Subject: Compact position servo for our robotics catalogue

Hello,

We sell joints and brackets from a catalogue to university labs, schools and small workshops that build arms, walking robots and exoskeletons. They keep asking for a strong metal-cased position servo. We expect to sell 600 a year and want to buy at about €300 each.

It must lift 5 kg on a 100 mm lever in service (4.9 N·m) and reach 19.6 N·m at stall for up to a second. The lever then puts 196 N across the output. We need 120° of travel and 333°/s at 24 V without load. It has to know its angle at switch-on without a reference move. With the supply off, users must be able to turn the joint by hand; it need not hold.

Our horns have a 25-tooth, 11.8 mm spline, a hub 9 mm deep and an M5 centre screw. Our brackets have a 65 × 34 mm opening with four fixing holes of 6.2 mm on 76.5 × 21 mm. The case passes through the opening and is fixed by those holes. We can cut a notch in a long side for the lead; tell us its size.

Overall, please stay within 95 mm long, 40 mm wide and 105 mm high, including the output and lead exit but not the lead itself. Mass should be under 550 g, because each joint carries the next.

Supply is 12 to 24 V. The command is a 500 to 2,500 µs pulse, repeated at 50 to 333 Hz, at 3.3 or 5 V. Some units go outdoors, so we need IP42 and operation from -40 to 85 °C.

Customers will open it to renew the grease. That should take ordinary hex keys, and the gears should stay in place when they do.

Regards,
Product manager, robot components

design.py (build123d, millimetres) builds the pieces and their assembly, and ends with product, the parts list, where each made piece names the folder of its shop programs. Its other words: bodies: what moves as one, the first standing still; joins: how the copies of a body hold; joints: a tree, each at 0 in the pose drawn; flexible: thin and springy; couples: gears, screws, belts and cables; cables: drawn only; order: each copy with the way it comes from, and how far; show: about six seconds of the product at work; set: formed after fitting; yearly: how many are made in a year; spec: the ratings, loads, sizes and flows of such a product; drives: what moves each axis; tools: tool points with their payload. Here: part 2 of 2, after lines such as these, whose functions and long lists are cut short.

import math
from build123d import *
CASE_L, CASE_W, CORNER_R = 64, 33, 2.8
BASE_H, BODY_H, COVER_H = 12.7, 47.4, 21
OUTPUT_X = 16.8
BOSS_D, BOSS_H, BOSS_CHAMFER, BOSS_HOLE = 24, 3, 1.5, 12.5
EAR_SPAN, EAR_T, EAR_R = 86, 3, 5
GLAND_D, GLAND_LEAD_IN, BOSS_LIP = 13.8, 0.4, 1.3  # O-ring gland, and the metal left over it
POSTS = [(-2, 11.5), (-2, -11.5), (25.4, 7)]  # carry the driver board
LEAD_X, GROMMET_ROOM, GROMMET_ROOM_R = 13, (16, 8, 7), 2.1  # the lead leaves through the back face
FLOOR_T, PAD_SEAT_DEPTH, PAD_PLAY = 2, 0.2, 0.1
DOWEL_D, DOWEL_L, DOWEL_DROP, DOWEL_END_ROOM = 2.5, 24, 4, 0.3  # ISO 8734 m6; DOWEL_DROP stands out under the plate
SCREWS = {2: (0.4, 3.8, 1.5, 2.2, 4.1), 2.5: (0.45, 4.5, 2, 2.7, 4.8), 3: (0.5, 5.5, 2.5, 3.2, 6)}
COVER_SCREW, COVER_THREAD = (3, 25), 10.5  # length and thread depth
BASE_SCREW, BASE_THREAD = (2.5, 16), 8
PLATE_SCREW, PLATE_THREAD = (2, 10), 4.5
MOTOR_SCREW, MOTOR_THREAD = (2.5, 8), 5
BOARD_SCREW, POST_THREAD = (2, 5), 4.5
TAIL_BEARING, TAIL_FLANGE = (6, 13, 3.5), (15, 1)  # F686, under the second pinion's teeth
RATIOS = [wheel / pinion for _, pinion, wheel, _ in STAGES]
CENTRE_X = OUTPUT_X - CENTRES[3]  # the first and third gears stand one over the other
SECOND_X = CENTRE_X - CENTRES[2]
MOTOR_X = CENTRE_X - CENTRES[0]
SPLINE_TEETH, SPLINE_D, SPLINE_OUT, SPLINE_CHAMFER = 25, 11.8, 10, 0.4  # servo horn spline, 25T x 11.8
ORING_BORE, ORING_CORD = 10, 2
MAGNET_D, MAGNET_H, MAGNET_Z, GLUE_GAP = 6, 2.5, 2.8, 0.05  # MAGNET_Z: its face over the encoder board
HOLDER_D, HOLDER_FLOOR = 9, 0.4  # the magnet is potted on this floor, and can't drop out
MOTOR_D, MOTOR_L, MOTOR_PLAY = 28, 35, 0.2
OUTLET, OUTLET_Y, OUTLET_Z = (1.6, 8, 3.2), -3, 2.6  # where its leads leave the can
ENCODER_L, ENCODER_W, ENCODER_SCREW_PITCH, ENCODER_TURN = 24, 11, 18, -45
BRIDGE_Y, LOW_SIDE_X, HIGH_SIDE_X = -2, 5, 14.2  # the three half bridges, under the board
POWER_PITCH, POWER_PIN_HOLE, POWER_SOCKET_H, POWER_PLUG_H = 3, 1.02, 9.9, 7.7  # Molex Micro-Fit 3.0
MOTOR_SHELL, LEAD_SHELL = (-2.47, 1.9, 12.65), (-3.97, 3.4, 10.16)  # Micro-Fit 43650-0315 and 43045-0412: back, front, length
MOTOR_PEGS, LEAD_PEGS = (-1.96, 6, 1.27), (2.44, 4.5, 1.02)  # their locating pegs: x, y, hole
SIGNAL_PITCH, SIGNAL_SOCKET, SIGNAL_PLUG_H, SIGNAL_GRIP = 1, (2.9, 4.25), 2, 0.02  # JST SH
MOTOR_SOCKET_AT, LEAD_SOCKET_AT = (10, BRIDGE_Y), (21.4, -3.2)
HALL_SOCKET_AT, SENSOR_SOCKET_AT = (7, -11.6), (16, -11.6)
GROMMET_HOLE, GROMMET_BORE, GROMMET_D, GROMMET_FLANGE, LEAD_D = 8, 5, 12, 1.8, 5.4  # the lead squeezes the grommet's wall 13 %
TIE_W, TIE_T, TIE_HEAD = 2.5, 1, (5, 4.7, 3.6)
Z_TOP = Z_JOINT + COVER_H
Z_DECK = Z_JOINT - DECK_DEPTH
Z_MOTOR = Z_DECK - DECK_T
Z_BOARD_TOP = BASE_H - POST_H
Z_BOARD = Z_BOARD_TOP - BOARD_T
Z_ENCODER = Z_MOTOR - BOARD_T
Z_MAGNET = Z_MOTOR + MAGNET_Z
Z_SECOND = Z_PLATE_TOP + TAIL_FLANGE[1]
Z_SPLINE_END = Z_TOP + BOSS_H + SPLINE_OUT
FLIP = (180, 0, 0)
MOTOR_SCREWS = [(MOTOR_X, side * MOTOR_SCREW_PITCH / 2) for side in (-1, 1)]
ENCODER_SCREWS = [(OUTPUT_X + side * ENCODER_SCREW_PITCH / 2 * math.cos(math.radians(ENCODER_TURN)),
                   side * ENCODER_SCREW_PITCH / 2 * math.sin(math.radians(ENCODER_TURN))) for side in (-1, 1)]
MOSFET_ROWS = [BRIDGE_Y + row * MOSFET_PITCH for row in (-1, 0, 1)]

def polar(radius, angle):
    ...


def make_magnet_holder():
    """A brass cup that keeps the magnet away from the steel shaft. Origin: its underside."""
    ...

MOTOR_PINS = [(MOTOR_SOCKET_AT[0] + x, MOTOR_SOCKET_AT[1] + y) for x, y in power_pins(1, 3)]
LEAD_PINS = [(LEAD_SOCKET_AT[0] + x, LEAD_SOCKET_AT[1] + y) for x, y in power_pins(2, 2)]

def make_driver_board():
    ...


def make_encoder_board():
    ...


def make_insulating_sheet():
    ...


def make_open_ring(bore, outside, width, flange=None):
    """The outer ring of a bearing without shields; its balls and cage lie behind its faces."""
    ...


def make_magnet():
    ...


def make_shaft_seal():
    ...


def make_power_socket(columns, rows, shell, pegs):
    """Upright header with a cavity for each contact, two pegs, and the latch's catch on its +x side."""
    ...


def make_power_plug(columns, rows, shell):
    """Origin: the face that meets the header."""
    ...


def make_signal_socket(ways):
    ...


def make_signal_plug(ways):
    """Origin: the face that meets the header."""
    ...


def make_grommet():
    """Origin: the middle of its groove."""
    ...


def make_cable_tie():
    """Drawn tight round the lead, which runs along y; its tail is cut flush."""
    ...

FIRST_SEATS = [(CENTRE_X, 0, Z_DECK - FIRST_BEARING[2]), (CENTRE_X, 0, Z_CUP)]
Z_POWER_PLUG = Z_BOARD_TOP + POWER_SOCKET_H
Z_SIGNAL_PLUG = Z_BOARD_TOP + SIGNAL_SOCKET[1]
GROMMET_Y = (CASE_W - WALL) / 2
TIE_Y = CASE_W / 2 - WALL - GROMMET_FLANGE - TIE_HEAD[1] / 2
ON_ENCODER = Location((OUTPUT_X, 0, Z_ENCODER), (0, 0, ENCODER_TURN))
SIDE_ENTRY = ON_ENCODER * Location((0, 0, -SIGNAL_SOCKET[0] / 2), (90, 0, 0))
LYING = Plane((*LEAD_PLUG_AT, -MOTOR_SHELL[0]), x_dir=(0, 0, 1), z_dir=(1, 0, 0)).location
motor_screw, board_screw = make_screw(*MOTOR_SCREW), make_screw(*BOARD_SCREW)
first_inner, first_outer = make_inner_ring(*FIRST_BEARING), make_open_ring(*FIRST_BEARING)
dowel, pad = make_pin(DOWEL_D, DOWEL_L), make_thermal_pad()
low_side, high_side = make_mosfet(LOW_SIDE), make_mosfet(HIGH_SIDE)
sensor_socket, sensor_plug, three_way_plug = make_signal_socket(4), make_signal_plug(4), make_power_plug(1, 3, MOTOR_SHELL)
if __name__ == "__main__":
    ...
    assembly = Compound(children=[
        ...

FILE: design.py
        Location((SECOND_X, 0, Z_SECOND - TAIL_BEARING[2])) * make_open_ring(*TAIL_BEARING, TAIL_FLANGE),  # Tail bearing outer ring-1
        *[Location(place) * first_inner for place in FIRST_SEATS],  # First bearing inner ring
        *[Location(place) * first_outer for place in FIRST_SEATS],  # First bearing outer ring
        Location((OUTPUT_X, 0, Z_TOP + BOSS_H - BOSS_LIP - ORING_CORD / 2)) * make_shaft_seal(),  # Shaft O-ring-1
        Location((OUTPUT_X, 0, Z_MAGNET - HOLDER_FLOOR)) * make_magnet_holder(),  # Magnet holder-1
        Location((OUTPUT_X, 0, Z_MAGNET)) * make_magnet(),  # Magnet-1
        ON_ENCODER * make_encoder_board(),  # Encoder board-1
        Location((0, 0, Z_BOARD)) * make_driver_board(),  # Driver board-1
        *[Location((x, y, Z_ENCODER), FLIP) * board_screw for x, y in ENCODER_SCREWS],  # Board screw
        *[Location((x, y, Z_BOARD), FLIP) * board_screw for x, y in POSTS],  # Board screw
        *[Location((LOW_SIDE_X, y, Z_BOARD)) * low_side for y in MOSFET_ROWS],  # Low-side MOSFET
        *[Location((HIGH_SIDE_X, y, Z_BOARD)) * high_side for y in MOSFET_ROWS],  # High-side MOSFET
        *[Location((x, BRIDGE_Y, FLOOR_T - PAD_SEAT_DEPTH)) * pad for x in (LOW_SIDE_X, HIGH_SIDE_X)],  # Thermal pad
        Location((MOTOR_X, 0, Z_BOARD_TOP)) * make_insulating_sheet(),  # Insulating sheet-1
        Location((*MOTOR_SOCKET_AT, Z_BOARD_TOP)) * make_power_socket(1, 3, MOTOR_SHELL, MOTOR_PEGS),  # Motor socket-1
        Location((*MOTOR_SOCKET_AT, Z_POWER_PLUG)) * three_way_plug,  # Motor plug-1
        Location((*LEAD_SOCKET_AT, Z_BOARD_TOP)) * make_power_socket(2, 2, LEAD_SHELL, LEAD_PEGS),  # Supply socket-1
        Location((*LEAD_SOCKET_AT, Z_POWER_PLUG)) * make_power_plug(2, 2, LEAD_SHELL),  # Supply plug-1
        Location((*HALL_SOCKET_AT, Z_BOARD_TOP)) * make_signal_socket(6),  # Hall socket-1
        Location((*HALL_SOCKET_AT, Z_SIGNAL_PLUG)) * make_signal_plug(6),  # Hall plug-1
        Location((*SENSOR_SOCKET_AT, Z_BOARD_TOP)) * sensor_socket,  # Sensor socket-1
        Location((*SENSOR_SOCKET_AT, Z_SIGNAL_PLUG)) * sensor_plug,  # Sensor plug-1
        SIDE_ENTRY * sensor_socket,  # Encoder socket-1
        SIDE_ENTRY * Location((0, 0, SIGNAL_SOCKET[1])) * sensor_plug,  # Sensor plug-2
        Location((LEAD_X, GROMMET_Y, BASE_H), (90, 0, 0)) * make_grommet(),  # Grommet-1
        Location((LEAD_X, TIE_Y, BASE_H), (0, 0, 180)) * make_cable_tie(),  # Cable tie-1
        LYING * three_way_plug,  # Lead plug-1
    ])

# Electrics
# Supply rail: 12 to 24 V from the host, 7 A at most, by two 18 AWG cores of the lead to the supply socket (8.5 A) and a 10 A fuse on the board.
#   Behind the fuse sit the bulk capacitor and a surge suppressor that clamps at 38.9 V; a reversed supply blows the fuse.
#   The servo has no stop input: the host's stop button cuts this rail.
# Logic rail: 5 V, 35 mA, from the driver board's regulator, for the controller, gate drivers, Hall sensors and encoder.
# Motor: three half bridges of 40 V MOSFETs; three 20 AWG leads to the motor socket. There is no holding brake.
#   The shunt limits the winding's 7.7 A to 7 A or less, trimmed to the stall torque; after one second there the limit falls to 2 A.
#   When the rail rises over 26 V, the low sides short the winding, so that a falling load heats the motor and not the suppressor.
# Hall sensors and winding thermistor: a six-core cable from the motor to the Hall socket and the controller.
#   At 120 C the controller cuts the drive, and the low sides short the winding, so that a held load sinks slowly.
# Output encoder: I2C, by a four-core cable from the encoder board to the sensor socket.
# Command: pulses of 500 to 2500 us at 50 to 333 Hz, 3.3 or 5 V, by the lead's third core to the controller's comparator and timer.
PHASE_D, CORE_D, SIGNAL_CORE_D, HARNESS_D = 1.4, 1.7, 1.1, 1.5
RISE, FALL = [0, 0, 1], [0, 0, -1]
outlet_x, outlet_z = MOTOR_X + MOTOR_D / 2 + OUTLET[0], Z_MOTOR - MOTOR_L + OUTLET_Z
power_top, signal_top = Z_POWER_PLUG + POWER_PLUG_H, Z_SIGNAL_PLUG + SIGNAL_PLUG_H
jacket_end = TIE_Y - TIE_W / 2


def cable(d, finish, *points):
    return {"d": d, "finish": finish, "through": [["case", list(place), list(way)] for place, way in points]}


def arch(start, end):
    """A half circle over two points of one height."""
    span = Vector(end) - Vector(start)
    return [(start, RISE), (Vector(start) + span / 2 + Vector(0, 0, span.length / 2), span.normalized()), (end, FALL)]


def motor_lead(d, finish, way, loop, end, bend=4.7):
    """Leaves the outlet by that one of its four ways, and rises to an arch over the two places of loop."""
    y = OUTLET_Y + (way - 1.5) * OUTLET_PITCH
    return cable(d, finish, ((outlet_x, y, outlet_z), (1, 0, 0)), ((outlet_x + bend, y, outlet_z + bend), RISE),
                 *arch(*[(*place, LOOP_Z) for place in loop]), (end, FALL))


def lead_core(d, finish, dx, dz, riser, pin, level):
    """Leaves the jacket, and turns up at riser, beside the motor's plug."""
    bend = math.dist(riser, (LEAD_X + dx, jacket_end))
    return cable(d, finish, ((LEAD_X + dx, jacket_end, BASE_H + dz), (0, -1, 0)), ((*riser, BASE_H + dz + bend), RISE),
                 *arch((*riser, level), (*pin, level)), ((*pin, power_top), FALL))


# All cables to the driver board lie in loops, so that it is plugged 45 off its posts, clear of the case
OUTLET_PITCH, LOOP_Z, PHASE_LOOP_X, HALL_LOOP = 1.8, 31, (2.6, 11.6), [(2.6, -6.8), (10.5, -11.6)]
SERVICE_LOOP = [((3, -0.5, 38.5), (0, 1, 0)), ((3, 5, 38), (0, 1, -0.2)), ((10, 12, 36), (1, 0, 0)), ((17, 9, 36), (1, -1, 0)), ((24, -2, 36), (0, -1, 0)),
                ((21, -9, 35), (-0.7, -0.6, -0.4)), ((*SENSOR_SOCKET_AT, 25), FALL)]  # the encoder's cable, once round the bay
encoder_exit = (SIDE_ENTRY * Location((0, 0, SIGNAL_SOCKET[1] + SIGNAL_PLUG_H))).position
encoder_way = Vector(*polar(1, ENCODER_TURN - 90))
lead_end = (LYING * Location((0, 0, POWER_PLUG_H))).position
cables = [
    *[motor_lead(PHASE_D, colour, way, [(x, pin[1]) for x in PHASE_LOOP_X], (*pin, power_top))
      for way, pin, colour in zip((1, 2, 3), MOTOR_PINS, ("yellow rubber", "blue rubber", "green rubber"))],
    motor_lead(HARNESS_D, "grey rubber", 0, HALL_LOOP, (*HALL_SOCKET_AT, signal_top)),
    cable(HARNESS_D, "grey rubber", (encoder_exit, encoder_way), *SERVICE_LOOP, ((*SENSOR_SOCKET_AT, signal_top), FALL)),
    lead_core(CORE_D, "red rubber", 1.2, -0.5, (15.6, 3.9), LEAD_PINS[2], power_top + 2),
    lead_core(CORE_D, "black rubber", -1.2, -0.5, (13.3, 3.9), LEAD_PINS[0], power_top + 0.5),
    lead_core(SIGNAL_CORE_D, "white rubber", 0, 1.2, (13.6, 5.9), LEAD_PINS[3], power_top + 4),
    cable(LEAD_D, "black rubber", ((LEAD_X, jacket_end, BASE_H), (0, 1, 0)), ((LEAD_X, CASE_W / 2 + GROMMET_FLANGE, BASE_H), (0, 1, 0)),
          (lead_end + Vector(0, 0, 0.6), (-1, 0, 0))),
]


def copies(name, count):
    return [f"{name}-{k}" for k in range(1, count + 1)]


def bearing(name, k):
    return [f"{name} bearing outer ring-{k}", f"{name} bearing inner ring-{k}"]


def put(names, way, travel):
    return {"put": names if isinstance(names, list) else [names], "from": list(way), "travel": travel}


def spindle(name, x):
    return {"name": name, "type": "hinge", "on": "case", "moves": name, "at": [x, 0, Z_DECK], "axis": [0, 0, 1]}


def made(folder, material, finish):
    return {"folder": folder, "material": material, "finish": finish}


def bought(name, material, finish, grams):
    return {"bought": name, "material": material, "finish": finish, "grams": grams}


ALLOY, GEAR_STEEL, SILVER = "aluminium 6061-T6", "case-hardening steel 16MnCr5", "#b9c5c8 anodised aluminium"  # matt from tumbling, not blasting
MOTOR = "brushless inrunner motor 28 x 35, 24 V 40 W, 13300 rpm, 3.1 ohm, 0.113 N m at 7 A, with Hall sensors and a winding thermistor"
ABOVE, BELOW = RISE, FALL

product = {
    "name": "Brushless servo, 200 kg cm",
    "yearly": 600,
    "pieces": {
        "Gear cover": made("gear_cover", ALLOY, SILVER),
        "Body": made("body", ALLOY, SILVER),
        "Base": made("base", ALLOY, SILVER),
        "Bearing plate": made("bearing_plate", "aluminium 7075-T6", "aluminium"),
        "Motor pinion": made("motor_pinion", GEAR_STEEL, "steel"),
        "First wheel": made("first_wheel", GEAR_STEEL, "steel"),
        "First pinion": made("first_pinion", GEAR_STEEL, "steel"),
        "Second wheel": made("second_wheel", GEAR_STEEL, "steel"),
        "Second pinion": {**made("second_pinion", GEAR_STEEL, "steel"), "set": True},
        "Third wheel": made("third_wheel", GEAR_STEEL, "steel"),
        "Third pinion": made("third_pinion", GEAR_STEEL, "steel"),
        "Output shaft": made("output_shaft", GEAR_STEEL, "blackened steel"),
        "Gear pin": made("gear_pin", GEAR_STEEL, "ground steel"),
        "Pin insert": made("pin_insert", GEAR_STEEL, "ground steel"),
        "Magnet holder": made("magnet_holder", "brass C360", "brass"),
        "Driver board": made("driver_board", "FR4", "green"),
        "Encoder board": made("encoder_board", "FR4", "green"),
        "Insulating sheet": made("insulating_sheet", "PET", "white plastic"),
        "Thermal pad": made("thermal_pad", "silicone", "blue rubber"),
        "Motor stator": {**bought(MOTOR, "laminated steel and copper in an aluminium can", "black paint", 76),
                         "threads": [{"male": False, "d": MOTOR_SCREW[0], "pitch": SCREWS[MOTOR_SCREW[0]][0], "from": [0, y, 0], "to": [0, y, -MOTOR_THREAD]} for _, y in MOTOR_SCREWS]},
        "Motor rotor": bought(MOTOR, "steel with neodymium magnets", "steel", 20),
        **{f"{name} bearing {ring} ring": {"bought": f"BEARING {number}"} for name, number in (("Output", 6901), ("Second", 626)) for ring in ("inner", "outer")},
        **{f"{name} bearing {ring} ring": bought(kind, "bearing steel 100Cr6", "steel", grams) for name, kind, weights in (
            ("Tail", "flanged open ball bearing F686, 6 x 13 x 3.5", (0.6, 1.6)), ("First", "open ball bearing MR93, 3 x 9 x 2.5", (0.2, 0.5)))
           for ring, grams in zip(("inner", "outer"), weights)},
        **{name: {"bought": f"ISO4762 M{d}x{length}", "finish": "stainless steel"} for name, (d, length) in (
            ("Cover screw", COVER_SCREW), ("Base screw", BASE_SCREW), ("Plate screw", PLATE_SCREW), ("Motor screw", MOTOR_SCREW), ("Board screw", BOARD_SCREW))},
        "Dowel": bought(f"hardened dowel pin {DOWEL_D} m6 x {DOWEL_L}, steel, ISO 8734", "hardened steel, 60 HRC", "ground steel", 0.92),
        "Shim": bought("shim ring 3 x 6 x 0.5, steel, DIN 988", "steel strip, cold rolled", "steel", 0.08),
        "Shaft O-ring": {"bought": f"ORING {ORING_BORE}x{ORING_CORD}", "material": "rubber NBR"},  # ordered in a low-temperature grade, for -40 C
        "Magnet": {"bought": f"MAGNET {MAGNET_D}x{MAGNET_H}"},  # magnetised across its diameter
        "Low-side MOSFET": bought("N-channel MOSFET BUK9M11-40E, 40 V 53 A", "epoxy and copper", "black plastic", 0.04),
        "High-side MOSFET": bought("P-channel MOSFET SiS443DN, 40 V 35 A", "epoxy and copper", "black plastic", 0.04),
        "Motor socket": bought("Micro-Fit 3.0 board socket, 3 pins, 8.5 A", "nylon, tinned brass", "black plastic", 0.7),
        "Motor plug": bought("Micro-Fit 3.0 plug, 3 pins, 8.5 A", "nylon", "black plastic", 0.7),
        "Supply socket": bought("Micro-Fit 3.0 board socket, 2 x 2 pins, 8.5 A", "nylon, tinned brass", "black plastic", 0.8),
        "Supply plug": bought("Micro-Fit 3.0 plug, 2 x 2 pins, 8.5 A", "nylon", "black plastic", 0.8),
        "Hall socket": bought("JST SH board socket, 6 pins, 1 A", "nylon, tinned brass", "white plastic", 0.1),
        "Hall plug": bought("JST SH plug, 6 pins, 1 A", "nylon", "white plastic", 0.1),
        "Sensor socket": bought("JST SH board socket, 4 pins, 1 A", "nylon, tinned brass", "white plastic", 0.1),
        "Encoder socket": bought("JST SH side-entry board socket, 4 pins, 1 A", "nylon, tinned brass", "white plastic", 0.1),
        "Sensor plug": bought("JST SH plug, 4 pins, 1 A", "nylon", "white plastic", 0.1),
        "Lead plug": bought("Micro-Fit 3.0 plug on the servo lead, 3 pins, 8.5 A", "nylon", "black plastic", 0.7),
        "Grommet": {**bought("rubber grommet for an 8 mm hole, 8 x 5, 1.5 mm panel", "rubber EPDM", "black rubber", 0.5), "flexible": True},  # ordered in EPDM, for -40 to 85 C
        "Cable tie": {**bought("cable tie 2.5 x 100, nylon, 80 N", "pa66", "black plastic", 0.3), "flexible": True},  # the lead's strain relief
    },
    "bodies": {
        "case": ["Body-1"],
        "output": ["Output shaft-1", "Magnet holder-1", "Magnet-1", *copies("Output bearing inner ring", 2)],
        "third gear": ["Third pinion-1", "Third wheel-1"],
        "second gear": ["Second pinion-1", "Second wheel-1", "Second bearing inner ring-1", "Tail bearing inner ring-1"],
        "first gear": ["First pinion-1", "First wheel-1", "Shim-1", *copies("First bearing inner ring", 2)],
        "rotor": ["Motor rotor-1", "Motor pinion-1"],
    },
    "joins": [  # every screw is also set with medium threadlocker
        ["Motor pinion-1", "Motor rotor-1", "glue"],  # retaining compound
        *[[f"{name} wheel-1", f"{name} pinion-1", "glue"] for name in ("First", "Third")],  # retaining compound
        ["Second pinion-1", "Second wheel-1", "stake"],
        ["Output bearing inner ring-1", "Output shaft-1", "press"], ["Tail bearing inner ring-1", "Second pinion-1", "press"], ["First bearing inner ring-1", "First pinion-1", "press"],
        ["Second bearing outer ring-1", "Gear cover-1", "press"], ["Tail bearing outer ring-1", "Bearing plate-1", "press"],
        ["Magnet holder-1", "Output shaft-1", "press"], ["Magnet-1", "Magnet holder-1", "glue"],  # epoxy
        ["Gear pin-1", "Bearing plate-1", "press"], ["Pin insert-1", "Gear cover-1", "press"],
        *[[dowel, "Bearing plate-1", "press"] for dowel in copies("Dowel", 2)],
        *[[part, "Driver board-1", "solder"] for part in (*copies("Low-side MOSFET", 3), *copies("High-side MOSFET", 3), "Motor socket-1", "Supply socket-1", "Hall socket-1", "Sensor socket-1")],
        ["Encoder socket-1", "Encoder board-1", "solder"],
        ["Motor plug-1", "Motor socket-1", "snap"], ["Supply plug-1", "Supply socket-1", "snap"],
        ["Hall plug-1", "Hall socket-1", "press"], ["Sensor plug-1", "Sensor socket-1", "press"], ["Sensor plug-2", "Encoder socket-1", "press"],  # friction locks
        ["Insulating sheet-1", "Driver board-1", "glue"],  # self-adhesive
    ],
    "joints": [
        {"name": "output", "type": "hinge", "on": "case", "moves": "output", "at": [OUTPUT_X, 0, Z_TOP], "axis": [0, 0, 1], "range": [-60, 60]},
        spindle("third gear", CENTRE_X), spindle("second gear", SECOND_X), spindle("first gear", CENTRE_X), spindle("rotor", MOTOR_X),
    ],
    "couples": [
        {"follows": "third gear", "drive": "output", "ratio": -RATIOS[3], "between": ["Third pinion-1", "Output shaft-1"]},
        {"follows": "second gear", "drive": "third gear", "ratio": -RATIOS[2], "between": ["Second pinion-1", "Third wheel-1"]},
        {"follows": "first gear", "drive": "second gear", "ratio": -RATIOS[1], "between": ["First pinion-1", "Second wheel-1"]},
        {"follows": "rotor", "drive": "first gear", "ratio": -RATIOS[0], "between": ["Motor pinion-1", "First wheel-1"]},
    ],
    # 0.113 N m x 239 x 0.73 = 19.6 N m at stall, with friction of 0.17 in the teeth and on the pin; 13300 rpm / 239 = 334 degrees a second
    # The range is the controller's; the train has no stop, and turns by hand when the supply is off
    "drives": [{"joint": "output", "by": ["Motor stator-1", "Motor rotor-1"], "rated": 4.9, "peak": 19.6, "speed": 333, "brake": False}],
    "tools": [{"on": "Output shaft-1", "at": [OUTPUT_X, 0, Z_SPLINE_END], "payload_kg": 5}],  # lifted on the user's horn, 100 off the axis
    "cables": cables,
    "order": [
        {"put": ["Body-1"]},
        {"group": "motor", "steps": [{"put": ["Motor stator-1", "Motor rotor-1"]}, put("Motor pinion-1", ABOVE, 10)]},
        put("@motor", BELOW, 50),
        put(copies("Motor screw", 2), ABOVE, 30),
        {"group": "first gear", "steps": [{"put": ["First pinion-1"]}, put("First wheel-1", BELOW, 10), put("Shim-1", BELOW, 10), put(bearing("First", 1), BELOW, 10)]},
        put("@first gear", ABOVE, 25),
        {"group": "pin", "steps": [{"put": ["Gear pin-1"]}, put(bearing("First", 2), BELOW, 10)]},
        {"group": "plate", "steps": [  # the tail bearing's inner ring is backed from below while the pinion is pressed in
            {"put": ["Bearing plate-1"]}, put(copies("Dowel", 2), ABOVE, 15), put("@pin", ABOVE, 10),
            put(bearing("Tail", 1), ABOVE, 10), put("Second pinion-1", ABOVE, 15), put("Second wheel-1", BELOW, 10)]},
        put("@plate", ABOVE, 25),
        put(copies("Plate screw", 2), ABOVE, 20),
        {"group": "magnet", "steps": [{"put": ["Magnet holder-1"]}, put("Magnet-1", ABOVE, 15)]},
        {"group": "shaft", "steps": [{"put": ["Output shaft-1"]}, put(bearing("Output", 1), BELOW, 10), put("@magnet", BELOW, 10)]},
        put("@shaft", ABOVE, 40),
        {"group": "third gear", "steps": [{"put": ["Third pinion-1"]}, put("Third wheel-1", ABOVE, 10)]},
        put("@third gear", ABOVE, 40),
        put(bearing("Output", 2), ABOVE, 25),
        put("Shaft O-ring-1", ABOVE, 15),  # stretched over the spline into the neck; it stays there, over the bearing, when the cover is lifted
        {"group": "cover", "steps": [{"put": ["Gear cover-1"]}, put(bearing("Second", 1), BELOW, 25), put("Pin insert-1", BELOW, 25)]},
        put("@cover", ABOVE, 40),
        put(copies("Cover screw", 4), ABOVE, 35),
        {"group": "encoder", "steps": [{"put": ["Encoder board-1"]}, put("Encoder socket-1", BELOW, 5), put("Sensor plug-2", encoder_way, 6)]},
        put("@encoder", BELOW, 45),
        put(copies("Board screw", 2), BELOW, 45),
        {"group": "driver", "steps": [
            {"put": ["Driver board-1"]}, put([*copies("Low-side MOSFET", 3), *copies("High-side MOSFET", 3)], BELOW, 5),
            put(["Motor socket-1", "Supply socket-1", "Hall socket-1", "Sensor socket-1"], ABOVE, 8), put("Insulating sheet-1", ABOVE, 5),
            put(["Motor plug-1", "Supply plug-1", "Hall plug-1", "Sensor plug-1"], ABOVE, 12)]},
        put("Grommet-1", BELOW, 15),  # grommet and tie are on the lead by then
        put("Cable tie-1", BELOW, 15),
        put("@driver", BELOW, 45),
        put(copies("Board screw", 5)[2:], BELOW, 10),
        {"group": "base", "steps": [{"put": ["Base-1"]}, put(copies("Thermal pad", 2), ABOVE, 15)]},
        put("@base", BELOW, 15),
        put(copies("Base screw", 4), BELOW, 25),
        put("Lead plug-1", ABOVE, 10),
    ],
    "show": [{"move": {"output": 60}, "seconds": 1.2}, {"move": {"output": -60}, "seconds": 2}, {"move": {"output": 30}, "seconds": 1.4}, {"move": {"output": 0}, "seconds": 1}],
    "spec": {
        "grams": 478, "volts": 24, "ip": 42, "size": [EAR_SPAN, None, Z_SPLINE_END],
        "loads": [{"joint": "output", "newton_metres": 19.6},  # stall, and what a horn of 100 then puts across the spline
                  {"on": "Output shaft-1", "newtons": 196, "way": [0, 1, 0], "at": [OUTPUT_X, 0, Z_SPLINE_END - SPLINE_OUT / 2]}],
        "mates": [["Output shaft-1", "M5"]],
    },
}
